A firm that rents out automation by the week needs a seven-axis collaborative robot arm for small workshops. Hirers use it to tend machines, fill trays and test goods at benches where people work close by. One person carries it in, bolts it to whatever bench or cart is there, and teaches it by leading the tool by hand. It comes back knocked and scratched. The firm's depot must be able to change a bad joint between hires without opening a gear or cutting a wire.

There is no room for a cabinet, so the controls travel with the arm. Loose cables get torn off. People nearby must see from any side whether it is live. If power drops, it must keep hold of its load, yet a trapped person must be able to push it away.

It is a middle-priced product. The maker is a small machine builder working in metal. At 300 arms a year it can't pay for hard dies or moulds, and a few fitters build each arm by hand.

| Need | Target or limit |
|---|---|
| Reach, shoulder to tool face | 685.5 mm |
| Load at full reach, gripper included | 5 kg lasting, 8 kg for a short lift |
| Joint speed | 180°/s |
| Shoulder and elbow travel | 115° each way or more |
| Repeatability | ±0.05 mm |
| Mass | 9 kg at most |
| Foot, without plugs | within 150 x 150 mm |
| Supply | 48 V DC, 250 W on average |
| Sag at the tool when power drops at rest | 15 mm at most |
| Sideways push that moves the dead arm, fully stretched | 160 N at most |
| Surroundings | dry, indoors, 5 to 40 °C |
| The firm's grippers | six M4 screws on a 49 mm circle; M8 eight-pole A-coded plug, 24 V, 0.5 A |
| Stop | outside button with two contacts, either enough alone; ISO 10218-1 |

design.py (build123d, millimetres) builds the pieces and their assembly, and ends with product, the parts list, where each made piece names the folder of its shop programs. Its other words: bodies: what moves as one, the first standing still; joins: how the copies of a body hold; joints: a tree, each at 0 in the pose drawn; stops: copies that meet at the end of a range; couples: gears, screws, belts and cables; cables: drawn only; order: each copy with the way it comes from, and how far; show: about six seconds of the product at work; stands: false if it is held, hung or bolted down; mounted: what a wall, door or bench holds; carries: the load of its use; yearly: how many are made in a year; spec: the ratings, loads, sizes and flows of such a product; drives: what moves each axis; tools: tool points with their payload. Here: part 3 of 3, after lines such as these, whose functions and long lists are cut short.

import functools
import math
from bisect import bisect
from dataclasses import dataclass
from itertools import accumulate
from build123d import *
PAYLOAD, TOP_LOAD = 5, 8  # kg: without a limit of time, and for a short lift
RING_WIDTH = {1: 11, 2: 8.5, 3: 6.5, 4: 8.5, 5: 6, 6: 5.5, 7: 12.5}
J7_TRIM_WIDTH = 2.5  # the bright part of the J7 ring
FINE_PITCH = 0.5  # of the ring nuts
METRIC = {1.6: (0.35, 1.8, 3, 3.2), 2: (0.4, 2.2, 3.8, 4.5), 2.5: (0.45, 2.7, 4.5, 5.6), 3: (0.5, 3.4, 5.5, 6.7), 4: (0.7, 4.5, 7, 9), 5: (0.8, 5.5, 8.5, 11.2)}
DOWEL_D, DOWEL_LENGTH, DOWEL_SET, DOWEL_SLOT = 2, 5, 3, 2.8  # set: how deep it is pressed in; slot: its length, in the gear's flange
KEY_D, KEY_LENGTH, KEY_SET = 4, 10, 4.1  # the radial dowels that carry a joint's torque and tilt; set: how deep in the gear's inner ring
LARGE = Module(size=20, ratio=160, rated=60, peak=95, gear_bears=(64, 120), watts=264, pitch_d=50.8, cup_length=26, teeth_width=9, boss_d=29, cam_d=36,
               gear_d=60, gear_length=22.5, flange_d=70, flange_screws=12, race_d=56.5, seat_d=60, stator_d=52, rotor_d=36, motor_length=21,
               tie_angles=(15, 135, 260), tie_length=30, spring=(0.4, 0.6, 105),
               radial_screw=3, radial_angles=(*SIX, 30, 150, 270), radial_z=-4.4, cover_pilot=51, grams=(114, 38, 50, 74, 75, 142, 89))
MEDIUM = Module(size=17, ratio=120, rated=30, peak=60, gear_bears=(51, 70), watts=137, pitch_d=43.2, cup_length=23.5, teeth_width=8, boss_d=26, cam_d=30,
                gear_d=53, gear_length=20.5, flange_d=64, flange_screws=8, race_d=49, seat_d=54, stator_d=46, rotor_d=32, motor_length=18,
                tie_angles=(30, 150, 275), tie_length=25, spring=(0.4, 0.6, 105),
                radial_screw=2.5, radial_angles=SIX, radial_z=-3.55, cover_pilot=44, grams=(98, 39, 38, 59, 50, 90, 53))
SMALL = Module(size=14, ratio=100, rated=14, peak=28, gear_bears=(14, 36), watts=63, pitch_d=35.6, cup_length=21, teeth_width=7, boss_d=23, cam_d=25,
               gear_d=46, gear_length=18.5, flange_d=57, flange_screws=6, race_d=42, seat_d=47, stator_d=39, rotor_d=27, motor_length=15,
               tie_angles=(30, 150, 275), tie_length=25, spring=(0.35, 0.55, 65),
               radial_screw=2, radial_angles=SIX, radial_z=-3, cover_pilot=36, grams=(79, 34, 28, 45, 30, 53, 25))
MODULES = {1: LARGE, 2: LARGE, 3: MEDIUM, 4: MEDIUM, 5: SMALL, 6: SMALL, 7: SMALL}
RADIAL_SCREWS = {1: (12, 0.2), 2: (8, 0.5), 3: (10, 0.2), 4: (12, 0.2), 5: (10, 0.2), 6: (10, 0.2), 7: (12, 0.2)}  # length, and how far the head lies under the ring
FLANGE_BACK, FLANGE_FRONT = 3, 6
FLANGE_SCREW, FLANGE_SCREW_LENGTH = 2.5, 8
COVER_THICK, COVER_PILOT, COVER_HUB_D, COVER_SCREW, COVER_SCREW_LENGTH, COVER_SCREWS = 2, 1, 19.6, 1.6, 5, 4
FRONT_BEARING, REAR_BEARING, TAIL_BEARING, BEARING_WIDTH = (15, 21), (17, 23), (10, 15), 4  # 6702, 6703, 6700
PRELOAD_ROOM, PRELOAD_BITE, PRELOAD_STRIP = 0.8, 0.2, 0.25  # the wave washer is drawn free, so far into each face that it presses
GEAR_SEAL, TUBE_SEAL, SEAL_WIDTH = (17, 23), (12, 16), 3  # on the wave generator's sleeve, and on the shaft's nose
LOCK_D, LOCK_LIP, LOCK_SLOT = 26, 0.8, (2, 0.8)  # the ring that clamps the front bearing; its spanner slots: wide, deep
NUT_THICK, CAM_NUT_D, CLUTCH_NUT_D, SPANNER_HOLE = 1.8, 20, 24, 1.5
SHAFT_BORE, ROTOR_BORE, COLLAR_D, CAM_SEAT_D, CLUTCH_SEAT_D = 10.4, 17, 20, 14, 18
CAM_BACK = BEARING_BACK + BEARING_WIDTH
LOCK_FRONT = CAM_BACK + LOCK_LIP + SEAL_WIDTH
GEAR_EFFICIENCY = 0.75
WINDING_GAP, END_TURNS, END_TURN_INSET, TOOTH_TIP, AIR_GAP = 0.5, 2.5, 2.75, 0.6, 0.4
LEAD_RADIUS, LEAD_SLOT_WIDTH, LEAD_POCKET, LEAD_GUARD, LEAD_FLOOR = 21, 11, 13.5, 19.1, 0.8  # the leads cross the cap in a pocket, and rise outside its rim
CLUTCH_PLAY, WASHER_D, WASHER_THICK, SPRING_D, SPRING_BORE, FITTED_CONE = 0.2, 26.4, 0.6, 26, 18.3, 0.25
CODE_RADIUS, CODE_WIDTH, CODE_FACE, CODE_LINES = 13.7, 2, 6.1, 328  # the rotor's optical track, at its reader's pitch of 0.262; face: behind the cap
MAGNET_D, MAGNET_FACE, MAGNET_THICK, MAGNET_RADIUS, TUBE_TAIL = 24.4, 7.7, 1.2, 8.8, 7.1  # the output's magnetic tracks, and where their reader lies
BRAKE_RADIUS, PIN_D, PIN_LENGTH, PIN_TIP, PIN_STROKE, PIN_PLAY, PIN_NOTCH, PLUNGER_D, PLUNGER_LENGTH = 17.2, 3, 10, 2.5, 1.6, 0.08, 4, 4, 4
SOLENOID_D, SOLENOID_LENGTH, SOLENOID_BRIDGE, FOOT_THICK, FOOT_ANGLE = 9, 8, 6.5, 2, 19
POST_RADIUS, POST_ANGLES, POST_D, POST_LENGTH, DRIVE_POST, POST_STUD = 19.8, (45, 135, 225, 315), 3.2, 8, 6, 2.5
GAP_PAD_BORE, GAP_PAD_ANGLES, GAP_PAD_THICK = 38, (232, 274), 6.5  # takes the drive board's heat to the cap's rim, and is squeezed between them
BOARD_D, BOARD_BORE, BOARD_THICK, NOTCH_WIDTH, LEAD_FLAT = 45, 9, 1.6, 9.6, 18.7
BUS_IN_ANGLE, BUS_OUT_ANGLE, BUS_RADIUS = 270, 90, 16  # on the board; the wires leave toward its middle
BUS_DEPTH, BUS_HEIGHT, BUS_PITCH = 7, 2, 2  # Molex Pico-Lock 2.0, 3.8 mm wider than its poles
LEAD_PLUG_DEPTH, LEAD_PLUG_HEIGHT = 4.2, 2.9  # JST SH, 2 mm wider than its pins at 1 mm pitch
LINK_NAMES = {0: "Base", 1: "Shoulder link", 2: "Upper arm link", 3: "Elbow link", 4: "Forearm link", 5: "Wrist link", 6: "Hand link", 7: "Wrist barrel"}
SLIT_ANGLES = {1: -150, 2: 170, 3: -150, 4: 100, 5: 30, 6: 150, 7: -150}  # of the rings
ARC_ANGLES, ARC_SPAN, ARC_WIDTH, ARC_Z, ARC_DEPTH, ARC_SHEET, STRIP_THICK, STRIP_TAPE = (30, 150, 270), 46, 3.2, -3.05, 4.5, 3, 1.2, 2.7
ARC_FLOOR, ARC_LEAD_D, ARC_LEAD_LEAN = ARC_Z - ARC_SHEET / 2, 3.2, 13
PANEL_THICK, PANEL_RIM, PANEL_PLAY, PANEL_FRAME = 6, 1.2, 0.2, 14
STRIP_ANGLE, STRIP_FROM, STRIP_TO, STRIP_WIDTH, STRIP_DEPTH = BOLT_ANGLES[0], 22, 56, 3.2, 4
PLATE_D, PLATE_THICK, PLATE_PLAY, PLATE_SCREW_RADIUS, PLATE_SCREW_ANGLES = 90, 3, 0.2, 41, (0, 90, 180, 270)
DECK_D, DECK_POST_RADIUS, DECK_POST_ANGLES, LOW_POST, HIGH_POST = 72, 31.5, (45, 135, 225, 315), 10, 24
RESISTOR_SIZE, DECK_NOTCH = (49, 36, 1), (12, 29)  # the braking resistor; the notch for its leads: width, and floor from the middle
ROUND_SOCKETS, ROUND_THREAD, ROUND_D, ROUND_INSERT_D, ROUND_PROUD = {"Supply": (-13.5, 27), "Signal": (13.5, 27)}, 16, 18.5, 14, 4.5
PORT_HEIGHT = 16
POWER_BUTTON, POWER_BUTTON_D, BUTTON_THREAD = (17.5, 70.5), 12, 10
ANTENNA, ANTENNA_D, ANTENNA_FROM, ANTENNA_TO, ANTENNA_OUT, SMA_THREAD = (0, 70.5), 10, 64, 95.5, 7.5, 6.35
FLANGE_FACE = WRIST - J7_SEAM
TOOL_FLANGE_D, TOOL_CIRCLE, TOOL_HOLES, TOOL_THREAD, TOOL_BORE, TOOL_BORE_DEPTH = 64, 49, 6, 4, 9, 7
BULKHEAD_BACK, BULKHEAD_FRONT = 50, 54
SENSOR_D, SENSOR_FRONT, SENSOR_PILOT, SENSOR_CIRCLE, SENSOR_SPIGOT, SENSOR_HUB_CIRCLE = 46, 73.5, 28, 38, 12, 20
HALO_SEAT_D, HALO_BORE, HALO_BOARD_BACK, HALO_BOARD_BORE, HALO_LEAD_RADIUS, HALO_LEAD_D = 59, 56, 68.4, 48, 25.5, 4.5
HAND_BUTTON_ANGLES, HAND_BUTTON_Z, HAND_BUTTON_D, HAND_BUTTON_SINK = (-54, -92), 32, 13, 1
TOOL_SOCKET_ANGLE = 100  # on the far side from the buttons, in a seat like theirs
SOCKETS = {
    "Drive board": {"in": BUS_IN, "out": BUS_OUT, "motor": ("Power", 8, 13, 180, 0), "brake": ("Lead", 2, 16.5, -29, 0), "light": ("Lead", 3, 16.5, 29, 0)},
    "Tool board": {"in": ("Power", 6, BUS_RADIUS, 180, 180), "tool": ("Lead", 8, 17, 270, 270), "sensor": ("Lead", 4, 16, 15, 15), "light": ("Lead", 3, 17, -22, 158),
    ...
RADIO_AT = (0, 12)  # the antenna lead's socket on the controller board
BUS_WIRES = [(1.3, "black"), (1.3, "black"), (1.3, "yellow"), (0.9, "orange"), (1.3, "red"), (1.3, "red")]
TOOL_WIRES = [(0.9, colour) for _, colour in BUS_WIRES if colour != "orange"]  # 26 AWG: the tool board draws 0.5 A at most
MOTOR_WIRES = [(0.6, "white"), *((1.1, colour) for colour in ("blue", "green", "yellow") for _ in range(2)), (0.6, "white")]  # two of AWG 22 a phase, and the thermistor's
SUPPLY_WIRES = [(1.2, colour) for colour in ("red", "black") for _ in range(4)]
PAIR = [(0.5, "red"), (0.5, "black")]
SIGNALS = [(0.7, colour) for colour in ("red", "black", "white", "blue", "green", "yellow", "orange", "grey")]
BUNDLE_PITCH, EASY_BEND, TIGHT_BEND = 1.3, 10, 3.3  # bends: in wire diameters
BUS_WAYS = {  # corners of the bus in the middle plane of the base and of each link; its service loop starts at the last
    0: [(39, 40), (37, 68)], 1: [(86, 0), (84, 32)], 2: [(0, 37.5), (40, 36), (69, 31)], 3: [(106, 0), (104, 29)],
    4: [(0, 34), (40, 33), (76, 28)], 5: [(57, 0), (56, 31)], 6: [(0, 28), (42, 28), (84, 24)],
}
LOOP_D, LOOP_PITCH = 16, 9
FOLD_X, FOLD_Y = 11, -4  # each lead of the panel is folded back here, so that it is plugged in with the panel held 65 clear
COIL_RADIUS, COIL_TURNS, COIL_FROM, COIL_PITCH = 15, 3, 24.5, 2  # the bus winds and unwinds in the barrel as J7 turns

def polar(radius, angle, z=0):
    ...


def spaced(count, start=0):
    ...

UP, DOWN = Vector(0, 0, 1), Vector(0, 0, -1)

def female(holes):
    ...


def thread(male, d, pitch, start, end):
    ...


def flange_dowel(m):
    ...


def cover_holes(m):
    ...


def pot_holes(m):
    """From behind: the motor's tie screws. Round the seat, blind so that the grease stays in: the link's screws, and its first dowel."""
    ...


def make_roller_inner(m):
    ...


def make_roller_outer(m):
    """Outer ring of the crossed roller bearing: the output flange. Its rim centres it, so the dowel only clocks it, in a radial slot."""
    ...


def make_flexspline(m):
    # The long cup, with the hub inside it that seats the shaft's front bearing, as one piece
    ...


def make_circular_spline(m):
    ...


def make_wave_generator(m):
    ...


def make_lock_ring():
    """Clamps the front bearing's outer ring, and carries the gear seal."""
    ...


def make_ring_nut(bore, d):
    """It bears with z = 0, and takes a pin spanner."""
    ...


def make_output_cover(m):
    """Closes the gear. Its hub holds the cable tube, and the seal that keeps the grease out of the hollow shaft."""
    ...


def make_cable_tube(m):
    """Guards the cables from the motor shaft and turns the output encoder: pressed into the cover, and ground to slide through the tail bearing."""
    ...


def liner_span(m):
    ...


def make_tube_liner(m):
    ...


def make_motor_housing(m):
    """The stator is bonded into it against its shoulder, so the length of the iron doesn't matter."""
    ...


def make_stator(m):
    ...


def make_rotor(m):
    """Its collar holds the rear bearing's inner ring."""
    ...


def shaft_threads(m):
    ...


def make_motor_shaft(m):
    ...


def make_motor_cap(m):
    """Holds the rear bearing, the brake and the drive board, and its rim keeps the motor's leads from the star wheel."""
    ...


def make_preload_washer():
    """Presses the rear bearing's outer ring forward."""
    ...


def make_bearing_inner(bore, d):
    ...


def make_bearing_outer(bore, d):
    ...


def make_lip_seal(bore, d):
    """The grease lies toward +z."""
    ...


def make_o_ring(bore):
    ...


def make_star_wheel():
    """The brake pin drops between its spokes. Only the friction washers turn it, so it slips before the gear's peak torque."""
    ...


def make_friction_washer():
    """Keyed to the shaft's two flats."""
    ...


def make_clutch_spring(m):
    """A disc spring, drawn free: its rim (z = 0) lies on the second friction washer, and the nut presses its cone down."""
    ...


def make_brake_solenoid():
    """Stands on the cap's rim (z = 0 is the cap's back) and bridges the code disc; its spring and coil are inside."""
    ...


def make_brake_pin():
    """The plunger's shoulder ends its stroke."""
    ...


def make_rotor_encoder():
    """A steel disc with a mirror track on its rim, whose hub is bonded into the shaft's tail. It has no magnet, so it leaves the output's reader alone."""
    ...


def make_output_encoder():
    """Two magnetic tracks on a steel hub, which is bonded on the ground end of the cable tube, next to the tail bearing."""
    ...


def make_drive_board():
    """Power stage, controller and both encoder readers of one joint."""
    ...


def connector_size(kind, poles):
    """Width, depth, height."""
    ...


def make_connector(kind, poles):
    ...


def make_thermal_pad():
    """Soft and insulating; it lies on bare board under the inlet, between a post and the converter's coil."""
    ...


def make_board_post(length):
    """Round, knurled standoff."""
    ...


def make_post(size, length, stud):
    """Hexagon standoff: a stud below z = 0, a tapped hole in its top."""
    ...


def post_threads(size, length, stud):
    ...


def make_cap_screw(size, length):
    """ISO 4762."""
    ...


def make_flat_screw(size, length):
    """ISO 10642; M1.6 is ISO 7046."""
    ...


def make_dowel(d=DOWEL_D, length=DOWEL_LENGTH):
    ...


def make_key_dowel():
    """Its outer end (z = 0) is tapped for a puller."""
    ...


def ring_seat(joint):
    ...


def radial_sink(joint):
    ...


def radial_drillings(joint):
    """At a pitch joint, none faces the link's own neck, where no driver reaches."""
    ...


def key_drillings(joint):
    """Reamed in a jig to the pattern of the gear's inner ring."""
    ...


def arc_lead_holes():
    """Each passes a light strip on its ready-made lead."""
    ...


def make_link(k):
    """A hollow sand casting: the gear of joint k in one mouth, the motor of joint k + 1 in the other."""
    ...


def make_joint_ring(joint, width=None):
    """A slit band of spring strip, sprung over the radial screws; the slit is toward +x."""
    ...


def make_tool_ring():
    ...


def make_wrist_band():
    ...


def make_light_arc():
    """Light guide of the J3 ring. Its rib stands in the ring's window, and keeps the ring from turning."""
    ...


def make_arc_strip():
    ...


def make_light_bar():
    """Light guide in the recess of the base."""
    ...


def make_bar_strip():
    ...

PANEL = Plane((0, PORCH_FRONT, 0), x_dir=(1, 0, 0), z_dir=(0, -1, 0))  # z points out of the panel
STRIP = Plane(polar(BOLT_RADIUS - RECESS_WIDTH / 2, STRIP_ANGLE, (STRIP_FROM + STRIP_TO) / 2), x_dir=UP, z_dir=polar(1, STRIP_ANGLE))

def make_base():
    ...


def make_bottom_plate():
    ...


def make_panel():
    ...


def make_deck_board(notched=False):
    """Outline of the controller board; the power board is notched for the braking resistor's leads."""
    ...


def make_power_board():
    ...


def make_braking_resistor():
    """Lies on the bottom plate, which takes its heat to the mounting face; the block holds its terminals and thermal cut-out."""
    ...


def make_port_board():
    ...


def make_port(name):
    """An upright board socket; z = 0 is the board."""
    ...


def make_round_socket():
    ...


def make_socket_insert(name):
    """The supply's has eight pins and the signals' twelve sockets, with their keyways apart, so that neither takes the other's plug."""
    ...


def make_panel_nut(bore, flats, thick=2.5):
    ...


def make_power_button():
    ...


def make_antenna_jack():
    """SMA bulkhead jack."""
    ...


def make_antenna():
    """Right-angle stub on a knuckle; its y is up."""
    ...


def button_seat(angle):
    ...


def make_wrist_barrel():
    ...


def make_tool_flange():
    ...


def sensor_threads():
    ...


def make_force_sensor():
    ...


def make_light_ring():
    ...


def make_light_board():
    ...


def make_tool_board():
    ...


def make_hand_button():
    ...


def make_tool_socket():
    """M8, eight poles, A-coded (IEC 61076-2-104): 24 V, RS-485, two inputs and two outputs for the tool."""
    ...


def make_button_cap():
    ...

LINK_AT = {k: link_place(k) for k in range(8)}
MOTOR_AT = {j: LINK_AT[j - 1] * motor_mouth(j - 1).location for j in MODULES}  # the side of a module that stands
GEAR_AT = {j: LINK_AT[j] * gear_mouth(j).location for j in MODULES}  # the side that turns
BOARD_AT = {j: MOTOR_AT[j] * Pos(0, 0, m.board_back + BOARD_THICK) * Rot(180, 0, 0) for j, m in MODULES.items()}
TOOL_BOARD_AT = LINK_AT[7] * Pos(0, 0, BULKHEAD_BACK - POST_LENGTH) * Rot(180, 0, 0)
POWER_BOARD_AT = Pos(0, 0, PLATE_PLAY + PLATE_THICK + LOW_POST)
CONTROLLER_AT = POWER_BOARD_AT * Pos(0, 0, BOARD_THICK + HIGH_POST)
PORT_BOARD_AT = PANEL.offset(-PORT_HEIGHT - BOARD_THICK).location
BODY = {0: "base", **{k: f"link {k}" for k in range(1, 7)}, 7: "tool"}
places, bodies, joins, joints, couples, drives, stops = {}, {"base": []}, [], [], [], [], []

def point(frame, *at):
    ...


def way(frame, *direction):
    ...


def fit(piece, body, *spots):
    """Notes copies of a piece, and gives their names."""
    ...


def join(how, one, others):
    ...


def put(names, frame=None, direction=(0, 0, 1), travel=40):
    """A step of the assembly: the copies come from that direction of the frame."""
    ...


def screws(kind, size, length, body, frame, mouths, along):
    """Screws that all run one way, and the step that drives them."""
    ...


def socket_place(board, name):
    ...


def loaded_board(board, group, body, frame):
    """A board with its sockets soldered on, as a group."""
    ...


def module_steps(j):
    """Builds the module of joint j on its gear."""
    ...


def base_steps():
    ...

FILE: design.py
def barrel_steps():
    """What goes into the wrist barrel before its gear."""
    at, back = LINK_AT[7], (0, 0, -1)
    sensor, flange, halo = fit("Force sensor", "tool", at), fit("Tool flange", "tool", at), fit("Light ring", "tool", at)
    lights = fit("Light board", "tool", at * Pos(0, 0, HALO_BOARD_BACK))
    posts = fit("Board post", "tool", *(at * Rot(0, 0, a) * Pos(POST_RADIUS, 0, BULKHEAD_BACK) * Rot(180, 0, 0) for a in POST_ANGLES))
    seats = [at * button_seat(a).location for a in HAND_BUTTON_ANGLES]
    buttons = zip(fit("Hand button", "tool", *seats), fit("Button cap", "tool", *seats), seats)
    socket_at = at * button_seat(TOOL_SOCKET_ANGLE).location
    join("glue", LINK["tool"], halo + lights)
    return [
        put(lights, at, travel=12), put(halo, at, travel=12),
        {"group": "sensor", "steps": [put(flange), put(sensor, at, back, 10),
                                      screws("Cap", 3, 12, "tool", at, [polar(SENSOR_HUB_CIRCLE / 2, a, SENSOR_FRONT - 6) for a in spaced(6)], UP)]},
        put(["@sensor"], at, travel=35),
        screws("Cap", 3, 8, "tool", at, [polar(SENSOR_CIRCLE / 2, a, BULKHEAD_BACK) for a in spaced(6, 30)], UP),
        put(posts, at, back, 60),
        loaded_board("Tool board", "tool board", "tool", TOOL_BOARD_AT), put(["@tool board"], at, back, 55),
        screws("Cap", 2, 5, "tool", TOOL_BOARD_AT, [polar(POST_RADIUS, a, BOARD_THICK) for a in POST_ANGLES], DOWN),
        *(put([ring, cap], seat, travel=12) for ring, cap, seat in buttons),
        put(fit("Tool socket", "tool", socket_at), socket_at, travel=12),
    ]


def arc_steps():
    """The three light arcs, into the rim of the upper arm."""
    spots = [MOTOR_AT[3] * Rot(0, 0, a) * Pos(0, 0, ARC_FLOOR) for a in ARC_ANGLES]
    strips, arcs = fit("Arc LED strip", BODY[2], *spots), fit("Light arc", BODY[2], *spots)
    join("glue", LINK[BODY[2]], strips + arcs)
    return [put(strips, MOTOR_AT[3], travel=10), put(arcs, MOTOR_AT[3], travel=10)]


def ring_steps(j):
    """The ring, and at J7 the white band beside it: each is spread at its slit and springs shut on its seat."""
    at = MOTOR_AT[j] * Rot(0, 0, SLIT_ANGLES[j]) * Pos(0, 0, -RING_WIDTH[j])
    rings = fit(RING_NAMES[j], BODY[j - 1], at) + (fit("Wrist band", BODY[6], at * Pos(0, 0, J7_TRIM_WIDTH)) if j == 7 else [])
    join("clamp", LINK[BODY[j - 1]], rings)
    return [{"put": [ring], "in_place": "opened"} for ring in rings]

def joint_steps(j):
    """A module is screwed into the link that it carries, and both go into the link before: dowels carry the load there, and the radial screws tie the seat."""
    m, at, out, link = MODULES[j], MOTOR_AT[j], GEAR_AT[j], LINK[BODY[j]]
    dowel = fit("Dowel", BODY[j], out * Pos(flange_dowel(m) + UP * (DOWEL_SET - DOWEL_LENGTH)))
    join("press", link, dowel)
    limb = [put(link), *(barrel_steps() if j == 7 else arc_steps() if j == 2 else []), put(dowel, at, (0, 0, -1), 12),
            {"group": f"J{j} module", "steps": module_steps(j)}, put([f"@J{j} module"], at, (0, 0, -1), 35),
            screws("Cap", FLANGE_SCREW, FLANGE_SCREW_LENGTH, BODY[j], out, [polar(m.flange_circle / 2, a, FLANGE_BACK) for a in spaced(m.flange_screws)], UP)]
    pot, keys, length, sink = f"Crossed roller inner ring {m.size}", [], RADIAL_SCREWS[j][0], radial_sink(j)
    for hole in key_drillings(j):
        key_at = at * Plane(hole.at + hole.along * ((ring_seat(j) - m.seat_d) / 2 + KEY_SET - KEY_LENGTH), z_dir=hole.along).location
        key = fit("Key dowel", BODY[j - 1], key_at)
        join("press", key, LINK[BODY[j - 1]] + [f"{pot}-{len(places[pot])}"])
        keys.append(put(key, key_at, (0, 0, -1), KEY_LENGTH + 6))
    radial = [screws("Flat", m.radial_screw, length, BODY[j - 1], at, [h.at + h.along * sink], h.along) for h in radial_drillings(j)]
    return [{"group": f"limb {j}", "steps": limb}, put([f"@limb {j}"], at, travel=55), *keys, *radial, *ring_steps(j)]


def arm_steps():
    """A pitch joint goes into its link before that link takes its own module: the open mouth stands on the anvil while the dowels are pressed."""
    steps = {j: joint_steps(j) for j in MODULES}
    for j in (2, 4, 6):
        limb = steps[j - 1][0]
        link, dowel, *module = limb["steps"]
        limb["steps"] = [link, dowel, *steps.pop(j), *module]
    return [step for joint in steps.values() for step in joint]


# ================================================================ wiring
def station(k, frame, at, across=(0, 1, 0), pitch=1, bend=EASY_BEND):
    """A corner of a harness on body k, the step from one wire to the next there, and its bend."""
    return BODY[k], Vector(point(frame, *at)), Vector(way(frame, *across)).normalized() * pitch, bend


def plug(k, board_at, board, name, lead=6):
    """The mouth of a plug, and the corner in front of it."""
    frame, (kind, poles) = board_at * socket_place(board, name), SOCKETS[board][name][:2]
    (_, depth, height), pitch = connector_size(kind, poles), BUS_PITCH if kind != "Lead" else 1
    return [station(k, frame, (-depth / 2 - 1 - out, 0, height / 2), pitch=pitch) for out in (0, lead)]


def harness(wires, stations):
    """Wires side by side from station to station, bent round each corner."""
    steps = list(accumulate((s[2] for s in stations), lambda last, step: step if step.dot(last) >= 0 else -step))
    runs = []
    for n, (d, colour) in enumerate(wires):
        corners = [s[1] + step * (n - (len(wires) - 1) / 2) for s, step in zip(stations, steps)]
        legs = [b - a for a, b in zip(corners, corners[1:])]
        ways = [leg.normalized() for leg in legs]
        turns = [0, *(math.tan(math.radians(a.get_angle(b)) / 2) + 0.01 for a, b in zip(ways, ways[1:])), 0]
        radii = [0.98 * leg.length / (a + b or 1) for leg, a, b in zip(legs, turns, turns[1:])]  # the most that each leg leaves room for
        through = [[stations[0][0], list(corners[0]), list(ways[0])]]
        for k in range(1, len(legs)):
            reach = max(turns[k] * min(radii[k - 1], radii[k], stations[k][3] * d), 0.1)
            through += [[stations[k][0], list(corners[k] + along * side * reach), list(along)] for side, along in ((-1, ways[k - 1]), (1, ways[k]))]
        runs.append({"d": d, "finish": f"{colour} plastic", "through": [*through, [stations[-1][0], list(corners[-1]), list(ways[-1])]]})
    return runs


def bus_way(k):
    """It ends in one turn of slack, so that the next module is plugged in and changed outside its mouth."""
    *corners, (x, y) = BUS_WAYS[k]
    turn = [(0, 0), (0, 1), (1, 1), (1, 0), (0, 0)] if k in (2, 4, 6) else [(0, 0), (1, 0), (1, 1), (0, 1), (0, 0)]
    return [*((*at, 0) for at in corners), *((x - u * LOOP_D, y - v * LOOP_D, (n - 2) * LOOP_PITCH / 4) for n, (u, v) in enumerate(turn))]


def over_board(j, toward_in, height, bend=EASY_BEND):
    """A corner of the bus over the drive board of joint j, so far from its middle toward the inlet."""
    return station(j - 1, BOARD_AT[j], polar(toward_in, BUS_IN_ANGLE, BOARD_THICK + height), polar(1, BUS_IN_ANGLE + 90), BUNDLE_PITCH, bend)


def bus_inlet(j):
    """The bus comes to a pitch joint across its board, and to a roll joint along its axis; both ways stay inside the mouth's bore."""
    mouth = plug(j - 1, BOARD_AT[j], "Drive board", "in")[0]
    if j % 2:
        return [over_board(j, 5, 11), over_board(j, 5, BUS_HEIGHT / 2), mouth]
    return [over_board(j, -24, BUS_HEIGHT + 1.3), over_board(j, -1, BUS_HEIGHT + 1.3), over_board(j, 8, BUS_HEIGHT / 2), mouth]


def barrel_coil():
    """From the cable tube, round the barrel, to the tool board."""
    at, pitch, steps = LINK_AT[7], TOOL_WIRES[0][0] + 0.1, 8 * COIL_TURNS
    corners = [UP * COIL_FROM, *(polar(COIL_RADIUS, 45 * (n - 1), COIL_FROM + COIL_PITCH * n / 8) for n in range(steps + 1))]
    mouth, corner = plug(7, TOOL_BOARD_AT, "Tool board", "in", 8)
    ways = [(b - a).normalized() for a, b in zip(corners, [*corners[1:], Vector(point(at.inverse(), *corner[1]))])]
    coil = [station(7, at, p, UP.cross(a + b), pitch, 2 * EASY_BEND) for p, a, b in zip(corners[1:], ways, ways[1:])]
    return [station(7, at, UP * 8, UP.cross(ways[0]), pitch), station(7, at, corners[0], UP.cross(ways[0]), pitch, 4), *coil, corner, mouth]


def bus_cables(j):
    """From the drive board of joint j, through its cable tube and along link j, to the next board."""
    start = [plug(j - 1, BOARD_AT[j], "Drive board", "out")[0], over_board(j, 0, BUS_HEIGHT - 0.4, TIGHT_BEND), over_board(j, 0, -16)]
    if j == 7:
        return harness(TOOL_WIRES, start + barrel_coil())
    inside, first, *others = Vector(point(LINK_AT[j].inverse() * GEAR_AT[j], 0, 0, 8)), *bus_way(j)
    along = [station(j, LINK_AT[j], at, UP, BUNDLE_PITCH, TIGHT_BEND if at is first else EASY_BEND) for at in (inside, first, *others)]
    return harness(BUS_WIRES, start + along + bus_inlet(j + 1))


def module_cables(j):
    """The motor's leads, in a silicone sleeve through the cap's pocket and round its rim, and the brake's."""
    m, k, board = MODULES[j], j - 1, BOARD_AT[j]
    heads = m.stator_d / 2 - END_TURN_INSET - 2
    rise = [station(k, MOTOR_AT[j], at, pitch=1.2, bend=TIGHT_BEND) for at in ((-heads, 0, m.cap_front + WINDING_GAP), (-LEAD_RADIUS, 0, m.cap_back + LEAD_FLOOR + 0.5))]
    motor = plug(k, board, "Drive board", "motor", LEAD_RADIUS - SOCKETS["Drive board"]["motor"][2] - BUS_DEPTH / 2 - 1)
    coil = [station(k, board, (BRAKE_RADIUS - SOLENOID_D / 2 - out, 0, 4), pitch=0.6) for out in (4, 0)]
    return harness(MOTOR_WIRES, rise + motor[::-1]) + harness(PAIR, plug(k, board, "Drive board", "brake", 2.7) + coil)


def folded(start, end, out, back, pitch):
    """A lead of the panel: inward to the height out, home at the height back, and round into its plug."""
    corner = end[1][1]
    turns = [(start[-1][1].X, FOLD_Y, out), (min(corner.X, FOLD_X), FOLD_Y, back), (corner.X, corner.Y, back)]
    return [*start, *(station(0, Location(), at, (1, 0, 0), pitch) for at in turns), *end[::-1]]


def base_cables():
    floor, power, control = Location(), (0, POWER_BOARD_AT, "Power board"), (0, CONTROLLER_AT, "Controller board")
    behind = lambda x, z, depths, pitch=1: [station(0, PANEL.location, (x, z, -depth), (1, 0, 0), pitch) for depth in depths]
    (left, level), (right, _) = ROUND_SOCKETS.values()
    ribbon = [station(0, PORT_BOARD_AT * PORT_SOCKET, (-LEAD_PLUG_DEPTH / 2 - 1 - out, 0, LEAD_PLUG_HEIGHT / 2), pitch=2) for out in (0, 3.4)]
    pairs = [(body, at, step * 2, bend) for body, at, step, bend in plug(*control, "ports", 5)]
    lamp = [station(0, STRIP.location, (12, 0, -STRIP_DEPTH - 0.3 - STRIP_THICK - out)) for out in (4, 0)]
    lamp_loop = [station(0, floor, polar(r, a, z)) for r, a, z in ((36, 186, 48), (14, 186, 49), (14, 190, 56), (30, STRIP_ANGLE - 6, 58))]
    radio_loop = [station(0, floor, at) for at in ((26, -12, 66), (26, 6, 64), (-24, 6, 61), (-24, 15, 59))]
    rise = [station(0, Plane.YZ.location, at, (0, 0, 1), BUNDLE_PITCH) for at in bus_way(0)]
    shunt = plug(*power, "resistor", 8)
    terminals = [station(0, floor, (x, 0, PLATE_PLAY + PLATE_THICK + 2.5), pitch=BUS_PITCH) for x in (-RESISTOR_SIZE[0] / 2, shunt[1][1].X)]
    return [
        *harness(SUPPLY_WIRES, folded(behind(left, level, (15, 22), 1.4), plug(*power, "supply"), 33, 24, 1.6)),
        *harness(SIGNALS[:6], folded(behind(right, level - 2.3, (15, 20)), plug(*power, "stop"), 27, 21.5, 1)),
        *harness(SIGNALS[:6], folded(behind(right, level + 2.3, (15, 20)), plug(*control, "io", 5), 29.5, 35, 0.8)),
        *harness((SIGNALS * 2)[:12], plug(*power, "logic", 4) + plug(*control, "logic", 4)[::-1]),
        *harness([(1.2, "white")] * 4, terminals + shunt[::-1]),
        *harness(BUS_WIRES, plug(*power, "out") + rise + bus_inlet(1)),
        *harness([(0.9, "grey")] * 7, folded(ribbon, pairs, 55, 48, 2)),
        *harness(PAIR, folded(behind(*POWER_BUTTON, (13, 25)), plug(*control, "button", 4), 59, 59, 1)),
        *harness(PAIR, plug(*control, "light", 3) + lamp_loop + lamp),
        *harness([(1.1, "grey")], behind(*ANTENNA, (9, 22)) + radio_loop + [station(0, CONTROLLER_AT, (*RADIO_AT, z)) for z in (18, BOARD_THICK)]),
    ]


def arc_cables():
    """Each light arc's leads go through the rim, along the motor and over its board."""
    m, at, runs = MODULES[3], MOTOR_AT[3], []
    for n, (angle, hole) in enumerate(zip(ARC_ANGLES, arc_lead_holes())):
        beside, over = m.body_d / 2 + 1.2, m.board_back - 3.6 - 0.6 * n
        through = [(math.hypot(p.X, p.Y), p.Z) for p in (hole.at + hole.along * 0.4, hole.at + hole.along * 12)]
        corners = [*through, (beside, m.cap_back + 3), (m.body_d / 2 + 0.6, m.cap_back - 2.5), (BOARD_D / 2 + 0.8, m.board_back)]
        points = [*(polar(r, angle, z) for r, z in corners), polar(BOARD_D / 2 - 5.5, angle + 15, over)]
        down = [station(2, at, p, polar(1, angle + 90), 0.55) for p in points]
        mouth, corner = plug(2, BOARD_AT[3], "Drive board", "light", 2.5)
        runs += harness(PAIR, [*down, (corner[0], corner[1] - Vector(way(at, 0, 0, 4.4 + 0.6 * n)), *corner[2:]), corner, mouth])  # the three pairs are spliced ahead of the plug
    return runs


def tool_cables():
    at, board, level = LINK_AT[7], (7, TOOL_BOARD_AT, "Tool board"), BULKHEAD_BACK - POST_LENGTH - BOARD_THICK - LEAD_PLUG_HEIGHT / 2
    from_wall = lambda angle, pitch=1: [station(7, at * button_seat(angle).location, (x, 0, z), pitch=pitch) for x, z in ((0, -7), (0, -10), (4, -14), (3.5, -23))]
    runs = harness(PAIR * 2, [station(7, at, (0, 0, z), pitch=0.6, bend=4) for z in (BULKHEAD_FRONT - 1.5, level)] + plug(*board, "sensor")[:1])
    runs += harness(PAIR, [station(7, at, (HALO_LEAD_RADIUS, 0, z), pitch=0.6) for z in (HALO_BOARD_BACK, level)] + plug(*board, "light", 3)[::-1])
    runs += harness(PAIR * 4, from_wall(TOOL_SOCKET_ANGLE, 0.6) + plug(*board, "tool", 5)[::-1])
    for n, angle in enumerate(HAND_BUTTON_ANGLES):
        runs += harness(PAIR, from_wall(angle) + plug(*board, f"button {n + 1}", 5)[::-1])
    return runs


RING_NAMES = {1: "Base ring", 2: "Pitch ring", 3: "Arm ring", 4: "Pitch ring", 5: "Forearm ring", 6: "Wrist ring", 7: "Tool ring"}
PORT_SOCKET = Pos(-6, 58.5, 0) * Rot(180, 0, -90)  # under the port board
LINK = {BODY[k]: fit(LINK_NAMES[k], BODY[k], LINK_AT[k]) for k in range(8)}
order = base_steps() + arm_steps()

# Supply rails
#   48 V from the left panel socket, 5.2 A on average: four poles and four wires each way to the power board, with a 10 A slow fuse.
#   48 V to the drives, through the power board's two solid-state stop switches in series, which start softly; the bus plugs bear 13 A.
#   The controller shares 480 W (10 A) among the drives. Raising the payload on J2, J4 and J6 together at top speed takes about 390 W.
#   A comparator switches the braking resistor (5.6 ohm, 500 W) across the drives' side from 53 V up; J2 braking at its peak returns 240 W.
#   48 V, 1.5 A, to the brakes alone, on a wire of its own, through two more stop switches in series. A falling arm can't feed this rail.
#   5 V, 1 A, from the power board's converter, ahead of the stop switches: controller, ports, button and light bar.
#   5 V and 3.3 V, 0.3 A, from a converter on each drive board and on the tool board; 24 V, 0.6 A, from the tool board to the tool socket.
# Drives
#   The bus (two pairs for 48 V, the brakes' wire and a twisted CAN pair) runs from board to board through each joint's cable tube, where it twists.
#   Its crimped contacts go through the tube one by one, and then into their plug; behind it, the bundle is laced to two holes in the board.
#   Each motor plugs into its drive board's bridge with two poles a phase: 9 A peak at J1 and J2, 6 A at J3 and J4, 3 A at J5 to J7.
#   The same plug brings the winding's thermistor; the drive lowers its current from 100 C.
#   Each brake's coil lies between the brakes' rail and a transistor on that board. One after the other, each pulls in on 48 V (0.8 A, 20 ms)
#   with 1.4 N against its spring's 0.45, and is then held by pulses of 6 V mean (0.1 A).
#   Both encoder readers are chips on the board's underside, and absolute. The rotor's commutates the motor and closes the position loop;
#   the output's tells which turn the rotor is in, and watches it.
# Inputs
#   The right panel socket takes RS-485, two inputs and an outside stop button, whose two contacts each hold one stop switch of each rail on.
#   The controller sees a contact open at once and slows the arm under power; 0.4 s later the switches open by themselves, and the brake pins drop.
#   Before each start the controller opens each channel alone, and reads the voltage behind it; the drives report the brakes' rail.
#   Unpowered, the brakes' clutches hold 8 kg at full reach while their washers are new, and slip when the arm is pushed with about 146 N at the flange.
#   Force sensor, hand buttons, light ring and tool socket plug into the tool board, the J3 light arcs into the J3 drive board.
cables = [cable for j in MODULES for cable in bus_cables(j) + module_cables(j)] + base_cables() + arc_cables() + tool_cables()


def copies(name, piece):
    return [at * piece for at in places[name]]


if __name__ == "__main__":
    assembly = Compound(children=[
        *copies("Base", make_base()),  # Base
        *copies("Shoulder link", make_link(1)),  # Shoulder link
        *copies("Upper arm link", make_link(2)),  # Upper arm link
        *copies("Elbow link", make_link(3)),  # Elbow link
        *copies("Forearm link", make_link(4)),  # Forearm link
        *copies("Wrist link", make_link(5)),  # Wrist link
        *copies("Hand link", make_link(6)),  # Hand link
        *copies("Wrist barrel", make_wrist_barrel()),  # Wrist barrel
        *copies("Bottom plate", make_bottom_plate()),  # Bottom plate
        *copies("Low post", make_post(3, LOW_POST, 3)),  # Low post
        *copies("High post", make_post(3, HIGH_POST, 5.5)),  # High post
        *copies("Light bar", make_light_bar()),  # Light bar
        *copies("Bar LED strip", make_bar_strip()),  # Bar LED strip
        *copies("Connector panel", make_panel()),  # Connector panel
        *copies("Power button", make_power_button()),  # Power button
        *copies("Antenna jack", make_antenna_jack()),  # Antenna jack
        *copies("Socket nut", make_panel_nut(ROUND_THREAD, 19)),  # Socket nut
        *copies("Button nut", make_panel_nut(BUTTON_THREAD, 12)),  # Button nut
        *copies("Antenna nut", make_panel_nut(SMA_THREAD, 8)),  # Antenna nut
        *copies("Port post", make_post(2.5, PORT_HEIGHT - PANEL_THICK, 3)),  # Port post
        *copies("Port board", make_port_board()),  # Port board
        *copies("RJ45 socket", make_port("RJ45 socket")),  # RJ45 socket
        *copies("USB A socket", make_port("USB A socket")),  # USB A socket
        *copies("USB C socket", make_port("USB C socket")),  # USB C socket
        *copies("Power board", make_power_board()),  # Power board
        *copies("Controller board", make_deck_board()),  # Controller board
        *copies("Antenna", make_antenna()),  # Antenna
        *copies("Dowel", make_dowel()),  # Dowel
        *copies("Ball bearing outer ring", make_bearing_outer(*FRONT_BEARING)),  # Ball bearing outer ring
        *copies("Ball bearing inner ring", make_bearing_inner(*FRONT_BEARING)),  # Ball bearing inner ring
        *copies("Rear bearing outer ring", make_bearing_outer(*REAR_BEARING)),  # Rear bearing outer ring
        *copies("Rear bearing inner ring", make_bearing_inner(*REAR_BEARING)),  # Rear bearing inner ring
        *copies("Tail bearing outer ring", make_bearing_outer(*TAIL_BEARING)),  # Tail bearing outer ring
        *copies("Tail bearing inner ring", make_bearing_inner(*TAIL_BEARING)),  # Tail bearing inner ring
        *copies("Lip seal", make_lip_seal(*GEAR_SEAL)),  # Lip seal
        *copies("Tube seal", make_lip_seal(*TUBE_SEAL)),  # Tube seal
        *copies("Lock ring", make_lock_ring()),  # Lock ring
        *copies("Cam nut", make_ring_nut(CAM_SEAT_D, CAM_NUT_D)),  # Cam nut
        *copies("Clutch nut", make_ring_nut(CLUTCH_SEAT_D, CLUTCH_NUT_D)),  # Clutch nut
        *copies("Star wheel", make_star_wheel()),  # Star wheel
        *copies("Rotor encoder ring", make_rotor_encoder()),  # Rotor encoder ring
        *copies("Output encoder ring", make_output_encoder()),  # Output encoder ring
        *copies("Brake solenoid", make_brake_solenoid()),  # Brake solenoid
        *copies("Brake pin", make_brake_pin()),  # Brake pin
        *copies("Board post", make_board_post(POST_LENGTH)),  # Board post
        *copies("Drive post", make_board_post(DRIVE_POST)),  # Drive post
        *copies("Thermal pad", make_thermal_pad()),  # Thermal pad
        *copies("Drive board", make_drive_board()),  # Drive board
        *copies("Base ring", make_joint_ring(1)),  # Base ring
        *copies("Arc LED strip", make_arc_strip()),  # Arc LED strip
        *copies("Light arc", make_light_arc()),  # Light arc
        *copies("Pitch ring", make_joint_ring(2)),  # Pitch ring
        *copies("Arm ring", make_joint_ring(3)),  # Arm ring
        *copies("Forearm ring", make_joint_ring(5)),  # Forearm ring
        *copies("Wrist ring", make_joint_ring(6)),  # Wrist ring
        *copies("Force sensor", make_force_sensor()),  # Force sensor
        *copies("Tool flange", make_tool_flange()),  # Tool flange
        *copies("Light ring", make_light_ring()),  # Light ring
        *copies("Light board", make_light_board()),  # Light board
        *copies("Hand button", make_hand_button()),  # Hand button
        *copies("Button cap", make_button_cap()),  # Button cap
        *copies("Tool board", make_tool_board()),  # Tool board
        *copies("Tool ring", make_tool_ring()),  # Tool ring
        *copies("Wrist band", make_wrist_band()),  # Wrist band
        *copies("Supply socket", make_round_socket()),  # Supply socket
        *copies("Supply insert", make_socket_insert("Supply")),  # Supply insert
        *copies("Signal socket", make_round_socket()),  # Signal socket
        *copies("Signal insert", make_socket_insert("Signal")),  # Signal insert
        *copies("Braking resistor", make_braking_resistor()),  # Braking resistor
        *copies("Tool socket", make_tool_socket()),  # Tool socket
        *copies("Bus connector", make_connector("Bus", 8)),  # Bus connector
        *copies("Power connector 4 way", make_connector("Power", 4)),  # Power connector 4 way
        *copies("Power connector 6 way", make_connector("Power", 6)),  # Power connector 6 way
        *copies("Power connector 8 way", make_connector("Power", 8)),  # Power connector 8 way
        *copies("Lead connector 2 way", make_connector("Lead", 2)),  # Lead connector 2 way
        *copies("Lead connector 3 way", make_connector("Lead", 3)),  # Lead connector 3 way
        *copies("Lead connector 4 way", make_connector("Lead", 4)),  # Lead connector 4 way
        *copies("Lead connector 6 way", make_connector("Lead", 6)),  # Lead connector 6 way
        *copies("Lead connector 8 way", make_connector("Lead", 8)),  # Lead connector 8 way
        *copies("Lead connector 12 way", make_connector("Lead", 12)),  # Lead connector 12 way
        *copies("Lead connector 14 way", make_connector("Lead", 14)),  # Lead connector 14 way
        *copies("Key dowel", make_key_dowel()),  # Key dowel
        *copies("Friction washer", make_friction_washer()),  # Friction washer
        *copies("Preload washer", make_preload_washer()),  # Preload washer
        *copies("Crossed roller inner ring 20", make_roller_inner(LARGE)),  # Crossed roller inner ring 20
        *copies("Flexspline 20", make_flexspline(LARGE)),  # Flexspline 20
        *copies("Crossed roller outer ring 20", make_roller_outer(LARGE)),  # Crossed roller outer ring 20
        *copies("Circular spline 20", make_circular_spline(LARGE)),  # Circular spline 20
        *copies("Wave generator 20", make_wave_generator(LARGE)),  # Wave generator 20
        *copies("Motor shaft 20", make_motor_shaft(LARGE)),  # Motor shaft 20
        *copies("Rotor 20", make_rotor(LARGE)),  # Rotor 20
        *copies("Motor housing 20", make_motor_housing(LARGE)),  # Motor housing 20
        *copies("Stator 20", make_stator(LARGE)),  # Stator 20
        *copies("Motor cap 20", make_motor_cap(LARGE)),  # Motor cap 20
        *copies("Output cover 20", make_output_cover(LARGE)),  # Output cover 20
        *copies("Cable tube 20", make_cable_tube(LARGE)),  # Cable tube 20
        *copies("Tube liner 20", make_tube_liner(LARGE)),  # Tube liner 20
        *copies("Clutch spring 20", make_clutch_spring(LARGE)),  # Clutch spring 20
        *copies("O ring 51", make_o_ring(51)),  # O ring 51
        *copies("Crossed roller inner ring 17", make_roller_inner(MEDIUM)),  # Crossed roller inner ring 17
        *copies("Flexspline 17", make_flexspline(MEDIUM)),  # Flexspline 17
        *copies("Crossed roller outer ring 17", make_roller_outer(MEDIUM)),  # Crossed roller outer ring 17
        *copies("Circular spline 17", make_circular_spline(MEDIUM)),  # Circular spline 17
        *copies("Wave generator 17", make_wave_generator(MEDIUM)),  # Wave generator 17
        *copies("Motor shaft 17", make_motor_shaft(MEDIUM)),  # Motor shaft 17
        *copies("Rotor 17", make_rotor(MEDIUM)),  # Rotor 17
        *copies("Motor housing 17", make_motor_housing(MEDIUM)),  # Motor housing 17
        *copies("Stator 17", make_stator(MEDIUM)),  # Stator 17
        *copies("Motor cap 17", make_motor_cap(MEDIUM)),  # Motor cap 17
        *copies("Output cover 17", make_output_cover(MEDIUM)),  # Output cover 17
        *copies("Cable tube 17", make_cable_tube(MEDIUM)),  # Cable tube 17
        *copies("Tube liner 17", make_tube_liner(MEDIUM)),  # Tube liner 17
        *copies("Clutch spring 17", make_clutch_spring(MEDIUM)),  # Clutch spring 17
        *copies("O ring 44", make_o_ring(44)),  # O ring 44
        *copies("Crossed roller inner ring 14", make_roller_inner(SMALL)),  # Crossed roller inner ring 14
        *copies("Flexspline 14", make_flexspline(SMALL)),  # Flexspline 14
        *copies("Crossed roller outer ring 14", make_roller_outer(SMALL)),  # Crossed roller outer ring 14
        *copies("Circular spline 14", make_circular_spline(SMALL)),  # Circular spline 14
        *copies("Wave generator 14", make_wave_generator(SMALL)),  # Wave generator 14
        *copies("Motor shaft 14", make_motor_shaft(SMALL)),  # Motor shaft 14
        *copies("Rotor 14", make_rotor(SMALL)),  # Rotor 14
        *copies("Motor housing 14", make_motor_housing(SMALL)),  # Motor housing 14
        *copies("Stator 14", make_stator(SMALL)),  # Stator 14
        *copies("Motor cap 14", make_motor_cap(SMALL)),  # Motor cap 14
        *copies("Output cover 14", make_output_cover(SMALL)),  # Output cover 14
        *copies("Cable tube 14", make_cable_tube(SMALL)),  # Cable tube 14
        *copies("Tube liner 14", make_tube_liner(SMALL)),  # Tube liner 14
        *copies("Clutch spring 14", make_clutch_spring(SMALL)),  # Clutch spring 14
        *copies("O ring 36", make_o_ring(36)),  # O ring 36
        *copies("Cap screw M2x5", make_cap_screw(2, 5)),  # Cap screw M2x5
        *copies("Cap screw M2x25", make_cap_screw(2, 25)),  # Cap screw M2x25
        *copies("Cap screw M2x30", make_cap_screw(2, 30)),  # Cap screw M2x30
        *copies("Cap screw M2.5x6", make_cap_screw(2.5, 6)),  # Cap screw M2.5x6
        *copies("Cap screw M2.5x8", make_cap_screw(2.5, 8)),  # Cap screw M2.5x8
        *copies("Cap screw M3x4", make_cap_screw(3, 4)),  # Cap screw M3x4
        *copies("Cap screw M3x6", make_cap_screw(3, 6)),  # Cap screw M3x6
        *copies("Cap screw M3x8", make_cap_screw(3, 8)),  # Cap screw M3x8
        *copies("Cap screw M3x12", make_cap_screw(3, 12)),  # Cap screw M3x12
        *copies("Flat screw M1.6x5", make_flat_screw(1.6, 5)),  # Flat screw M1.6x5
        *copies("Flat screw M2x10", make_flat_screw(2, 10)),  # Flat screw M2x10
        *copies("Flat screw M2x12", make_flat_screw(2, 12)),  # Flat screw M2x12
        *copies("Flat screw M2.5x8", make_flat_screw(2.5, 8)),  # Flat screw M2.5x8
        *copies("Flat screw M2.5x10", make_flat_screw(2.5, 10)),  # Flat screw M2.5x10
        *copies("Flat screw M2.5x12", make_flat_screw(2.5, 12)),  # Flat screw M2.5x12
        *copies("Flat screw M3x8", make_flat_screw(3, 8)),  # Flat screw M3x8
        *copies("Flat screw M3x12", make_flat_screw(3, 12)),  # Flat screw M3x12
    ])


def made(name, material, finish, **more):
    return {name: {"folder": name.lower().replace(" ", "_"), "material": material, "finish": finish, **more}}


def bought(name, sold_as, finish, material, grams, **more):
    return {name: {"bought": sold_as, "finish": finish, "material": material, "grams": grams, **more}}

def module_pieces(m):
    # Cup, teeth and cam are those of the long, high-torque gear of this size, and so are the torques; its rings are turned to suit the links
    gear = (f"strain wave reducer unit, long cup, high-torque grade, size {m.size}, {m.ratio}:1, {m.gear_bears[0]} N m average, {m.gear_bears[1]} N m repeated peak, "
            f"with sealed crossed roller output bearing, flange {m.flange_d}, seat {m.seat_d}")
    motor = f"frameless torque motor {m.stator_d} x {m.motor_length}, 48 V {m.watts} W, {m.rated / (m.ratio + 1) / GEAR_EFFICIENCY:.2f} N m, with thermistor, leads and plug"
    steel, aluminium, (thick, cone, newtons) = "bearing steel 100Cr6", "aluminium 6061-T6", m.spring
    return {
        **bought(f"Crossed roller inner ring {m.size}", gear, "steel", steel, m.grams[0], threads=female(pot_holes(m))),
        **bought(f"Crossed roller outer ring {m.size}", gear, "steel", steel, m.grams[1]),
        **bought(f"Flexspline {m.size}", gear, "steel", "alloy steel 42CrMo4", m.grams[2], threads=[thread(False, LOCK_D, FINE_PITCH, LOCK_FRONT, CAM_BACK - LOCK_LIP)]),
        **bought(f"Circular spline {m.size}", gear, "blackened steel", "ductile iron", m.grams[3], threads=female(cover_holes(m))),
        **bought(f"Wave generator {m.size}", gear, "steel", steel, m.grams[4]),
        **bought(f"Stator {m.size}", motor, "copper", "electrical steel M270-35A", m.grams[5]),
        **bought(f"Rotor {m.size}", motor, "nickel", "steel C45", m.grams[6]),
        **bought(f"O ring {m.cover_pilot}", f"ORING {m.cover_pilot}x1", "black rubber", "rubber NBR", 0.1),
        **bought(f"Tube liner {m.size}", f"thin-wall nylon tube 8.5 x 8, {liner_span(m)[1] - liner_span(m)[0]:.1f} long", "ivory plastic", "PA6", 0.4),
        **bought(f"Clutch spring {m.size}", f"disc spring {SPRING_D}x{SPRING_BORE}x{thick}, {thick + cone:.2f} high, {newtons} N at {thick + FITTED_CONE:.2f}", "blackened steel", "spring steel",
                 round(2.1 * thick, 1), flexible=True),
        **made(f"Motor housing {m.size}", aluminium, "aluminium"),
        **made(f"Motor cap {m.size}", aluminium, "aluminium"),
        **made(f"Output cover {m.size}", aluminium, "aluminium"),
        **made(f"Motor shaft {m.size}", "alloy steel 42CrMo4", "steel", threads=shaft_threads(m)),
        **made(f"Cable tube {m.size}", "stainless steel 304", "stainless steel"),
    }


def bearing_pieces(name, number, sizes, grams):
    sold_as = f"ball bearing {number}-2RS {sizes[0]}x{sizes[1]}x{BEARING_WIDTH}"
    return {key: value for ring in ("inner", "outer") for key, value in bought(f"{name} {ring} ring", sold_as, "steel", "bearing steel 100Cr6", grams / 2).items()}


BLUE, NUT_STEEL = "#1c8dff plastic", "stainless steel 303"
BRAKE = f"pin brake: spring-applied solenoid {SOLENOID_D} mm with plunger, stroke {PIN_STROKE}, 60 ohm, pulled in on 48 V for 20 ms, held on 6 V 0.6 W"
SUPPLY, SIGNAL = "panel inlet M16, 8 pins, keyed, 60 V 5 A a pole", "panel socket M16, 12 poles, keyed, 60 V 3 A a pole"
BUTTON, SPRING_STEEL = "push button 13 mm with red ring, 1 make contact, with lead and plug", "stainless spring steel 301"
product = {
    "name": "Seven-axis collaborative robot arm",
    "yearly": 300,
    "pieces": {
        **{key: value for k in range(7) for key, value in made(LINK_NAMES[k], "aluminium A356", "white paint").items()},
        **{key: value for name in RING_NAMES.values() for key, value in made(name, SPRING_STEEL, "polished stainless steel", flexible=True).items()},
        **made("Wrist band", SPRING_STEEL, "white paint", flexible=True),
        **made("Wrist barrel", "aluminium 6061-T6", "white paint"),
        **made("Tool flange", "aluminium 6061-T6", "#d9d9d9 paint"),
        **made("Connector panel", "aluminium 5052-H32", "#e2e2e2 paint"),
        **made("Bottom plate", "mild steel S235", "zinc steel"),
        **made("Light ring", "acrylic", BLUE), **made("Light arc", "acrylic", BLUE), **made("Light bar", "acrylic", BLUE),
        **made("Star wheel", "steel C45", "blackened steel"), **made("Friction washer", "phosphor bronze", "bronze"),
        **{key: value for name in (*SOCKETS, "Port board", "Light board") for key, value in made(name, "FR4", "green").items()},
        **module_pieces(LARGE), **module_pieces(MEDIUM), **module_pieces(SMALL),
        **bearing_pieces("Ball bearing", 6702, FRONT_BEARING, 3.6), **bearing_pieces("Rear bearing", 6703, REAR_BEARING, 4), **bearing_pieces("Tail bearing", 6700, TAIL_BEARING, 1.9),
        **made("Lock ring", NUT_STEEL, "stainless steel", threads=[thread(True, LOCK_D, FINE_PITCH, 0, LOCK_FRONT - CAM_BACK)]),
        **made("Cam nut", NUT_STEEL, "stainless steel", threads=[thread(False, CAM_SEAT_D, FINE_PITCH, 0, NUT_THICK)]),
        **made("Clutch nut", NUT_STEEL, "stainless steel", threads=[thread(False, CLUTCH_SEAT_D, FINE_PITCH, 0, NUT_THICK)]),
        **bought("Preload washer", f"wave washer 21x22.8x{PRELOAD_STRIP}, 12 N at {PRELOAD_ROOM} high", "steel", SPRING_STEEL, 0.1, flexible=True),
        **bought("Key dowel", f"pull-out dowel ISO 8735 {KEY_D} m6 x {KEY_LENGTH}, hardened", "steel", "bearing steel 100Cr6", 0.85),
        **bought("Lip seal", "radial shaft seal 17x23x3 NBR", "black rubber", "rubber NBR", 1),
        **bought("Tube seal", "radial shaft seal 12x16x3 NBR", "black rubber", "rubber NBR", 0.5),
        **bought("Brake solenoid", BRAKE, "zinc steel", "mild steel S235", 5), **bought("Brake pin", BRAKE, "steel", "stainless steel 420", 0.7),
        **bought("Rotor encoder ring", f"reflective absolute code disc 29.4 mm on a hub, {CODE_LINES} lines, for the iC-PZ2656, read to 16 bits", "stainless steel", "stainless steel 304", 2.6),
        **bought("Output encoder ring", f"nonius magnet ring {MAGNET_D} mm on a hub, 16 and 15 pole pairs, read to 18 bits", "blackened steel", "steel C45", 3.5),
        **bought("Board post", "round knurled standoff M2 x 8, male and female", "brass", "brass C360", 0.4, threads=post_threads(2, POST_LENGTH, POST_STUD)),
        **bought("Thermal pad", f"thermal gap pad, soft silicone, 6 W/m K, {GAP_PAD_THICK} thick, die-cut, self-adhesive on one side", "grey rubber", "silicone", 1.1),
        **bought("Drive post", "round knurled standoff M2 x 6, male and female", "brass", "brass C360", 0.3, threads=post_threads(2, DRIVE_POST, POST_STUD)),
        **bought("Low post", f"hexagon standoff M3 x {LOW_POST}, male and female", "brass", "brass C360", 1.7, threads=post_threads(3, LOW_POST, 3)),
        **bought("High post", f"hexagon standoff M3 x {HIGH_POST}, male and female", "brass", "brass C360", 4.4, threads=post_threads(3, HIGH_POST, 5.5)),
        **bought("Port post", "hexagon standoff M2.5 x 10, male and female", "brass", "brass C360", 1, threads=post_threads(2.5, PORT_HEIGHT - PANEL_THICK, 3)),
        **bought("Bus connector", "Molex Pico-Lock 2.0 socket with keyed plug, 8 poles, one blanked, 6.5 A a pole", "black plastic", "PA6", 0.5),
        **{key: value for poles in (4, 6, 8) for key, value in bought(f"Power connector {poles} way", f"Molex Pico-Lock 2.0 socket with keyed plug, {poles} poles, 6.5 A a pole", "black plastic", "PA6", 0.5).items()},
        **{key: value for pins in (2, 3, 4, 6, 8, 12, 14) for key, value in bought(f"Lead connector {pins} way", f"JST SH socket with keyed plug, {pins} poles, 1 A", "ivory plastic", "PA6", 0.2).items()},
        **bought("RJ45 socket", "upright shielded RJ45 socket with magnetics and two lamps", "nickel", "PBT-GF30", 5, inside="black plastic"),
        **bought("USB A socket", "upright USB A socket", "dark grey plastic", "brass C260", 2),
        **bought("USB C socket", "upright USB C socket", "dark grey plastic", "stainless steel 304", 1),
        **bought("Supply socket", SUPPLY, "nickel", "brass C360", 10, threads=[thread(True, ROUND_THREAD, 1, -1, -14)]), **bought("Supply insert", SUPPLY, "#7a4f1d plastic", "PBT-GF30", 5),
        **bought("Signal socket", SIGNAL, "nickel", "brass C360", 10, threads=[thread(True, ROUND_THREAD, 1, -1, -14)]), **bought("Signal insert", SIGNAL, "#7a4f1d plastic", "PBT-GF30", 5),
        **bought("Tool socket", "panel socket M8, 8 poles, 30 V 1.5 A, with lead and plug", "nickel", "brass C360", 4, threads=[thread(True, BUTTON_THREAD, 0.75, 0, -7)]),
        **bought("Braking resistor", "flat braking resistor on steel, 5.6 ohm, 1 kW peak, 60 W on a plate, with 110 C thermal cut-out, lead and plug", "dark grey paint", "stainless steel 430", 16),
        **bought("Socket nut", "panel nut M16 x 1", "nickel", "brass C360", 2.4, threads=[thread(False, ROUND_THREAD, 1, 0, -2.5)]),
        **bought("Power button", "push button 12 mm, 1 make contact, with lead and plug", "stainless steel", "stainless steel 304", 5, threads=[thread(True, BUTTON_THREAD, 0.75, -1, -13)]),
        **bought("Button nut", "panel nut M10 x 0.75", "nickel", "brass C360", 1, threads=[thread(False, BUTTON_THREAD, 0.75, 0, -2.5)]),
        **bought("Antenna jack", "SMA bulkhead jack with U.FL lead", "gold", "brass C360", 3, threads=[thread(True, SMA_THREAD, 0.706, -1, -9), thread(True, SMA_THREAD, 0.706, 1, 5)]),
        **bought("Antenna nut", "SMA panel nut 1/4-36", "gold", "brass C360", 0.5, threads=[thread(False, SMA_THREAD, 0.706, 0, -2.5)]),
        **bought("Antenna", "2.4 GHz stub antenna, right angle, SMA", "black plastic", "TPE", 6, threads=[thread(False, SMA_THREAD, 0.706, 1, 5.8)]),
        **bought("Hand button", BUTTON, "#a3262a plastic", "PC", 1.5, threads=[thread(True, BUTTON_THREAD, 0.75, 0, -7)]),
        **bought("Button cap", BUTTON, "white plastic", "PC", 0.2),
        **bought("Force sensor", "six-axis force and torque sensor 46 mm, 200 N, 7 N m, RS-485", "dark grey paint", "aluminium 7075-T6", 90, threads=female(sensor_threads())),
        **bought("Arc LED strip", "flexible blue LED strip 2.7 mm, 3.3 V 20 mA, with lead", "white plastic", "PET", 0.2),
        **bought("Bar LED strip", "flexible blue LED strip 2.7 mm, 3.3 V 20 mA, with lead", "white plastic", "PET", 0.2),
        "Dowel": {"bought": f"ISO2338 {DOWEL_D}x{DOWEL_LENGTH}"},
        **{name: {"bought": f"{'ISO4762' if name.startswith('Cap') else 'ISO10642'} {name.split()[-1]}"} for name in places if " screw M" in name},
        **bought("Flat screw M1.6x5", "countersunk screw ISO 7046 M1.6x5", "blackened steel", "bolt steel 23MnB4", 0.08, threads=[thread(True, COVER_SCREW, METRIC[COVER_SCREW][0], -0.8, -COVER_SCREW_LENGTH)]),
        "Flat screw M2.5x10": {"bought": "ISO10642 M2.5x10", "finish": "stainless steel"},
    },
    "bodies": bodies,
    "joins": joins,
    "joints": joints,
    "stops": stops,
    "couples": couples,
    "drives": drives,
    "tools": [{"on": "Tool flange-1", "at": point(LINK_AT[7], 0, 0, FLANGE_FACE), "payload_kg": PAYLOAD}],
    "carries": [{"on": ["Tool flange-1"], "newtons": 10 * TOP_LOAD}],
    "cables": cables,
    "order": order,
    "show": [
        {"move": {"J1": -40, "J2": -68, "J3": 33, "J4": -12, "J5": -10, "J6": 26.5}, "seconds": 1.6},
        {"move": {"J2": -83, "J4": -14, "J6": 43.5, "J7": 90}, "seconds": 0.9},
        {"move": {"J1": 140, "J2": -53, "J3": 60, "J4": -2, "J5": -50, "J6": 10, "J7": -90}, "seconds": 2},
        {"move": {"J2": -83, "J3": 33, "J4": -14, "J5": -10, "J6": 43.5}, "seconds": 0.9},
        {"move": {f"J{j}": 0 for j in MODULES}, "seconds": 1.6},
    ],
    "stands": False,
    "mounted": ["Base-1"],
    "spec": {"grams": 7900, "volts": 48, "watts": 250, "mates": [["Tool flange-1", f"PCD {TOOL_CIRCLE}"]]},
}
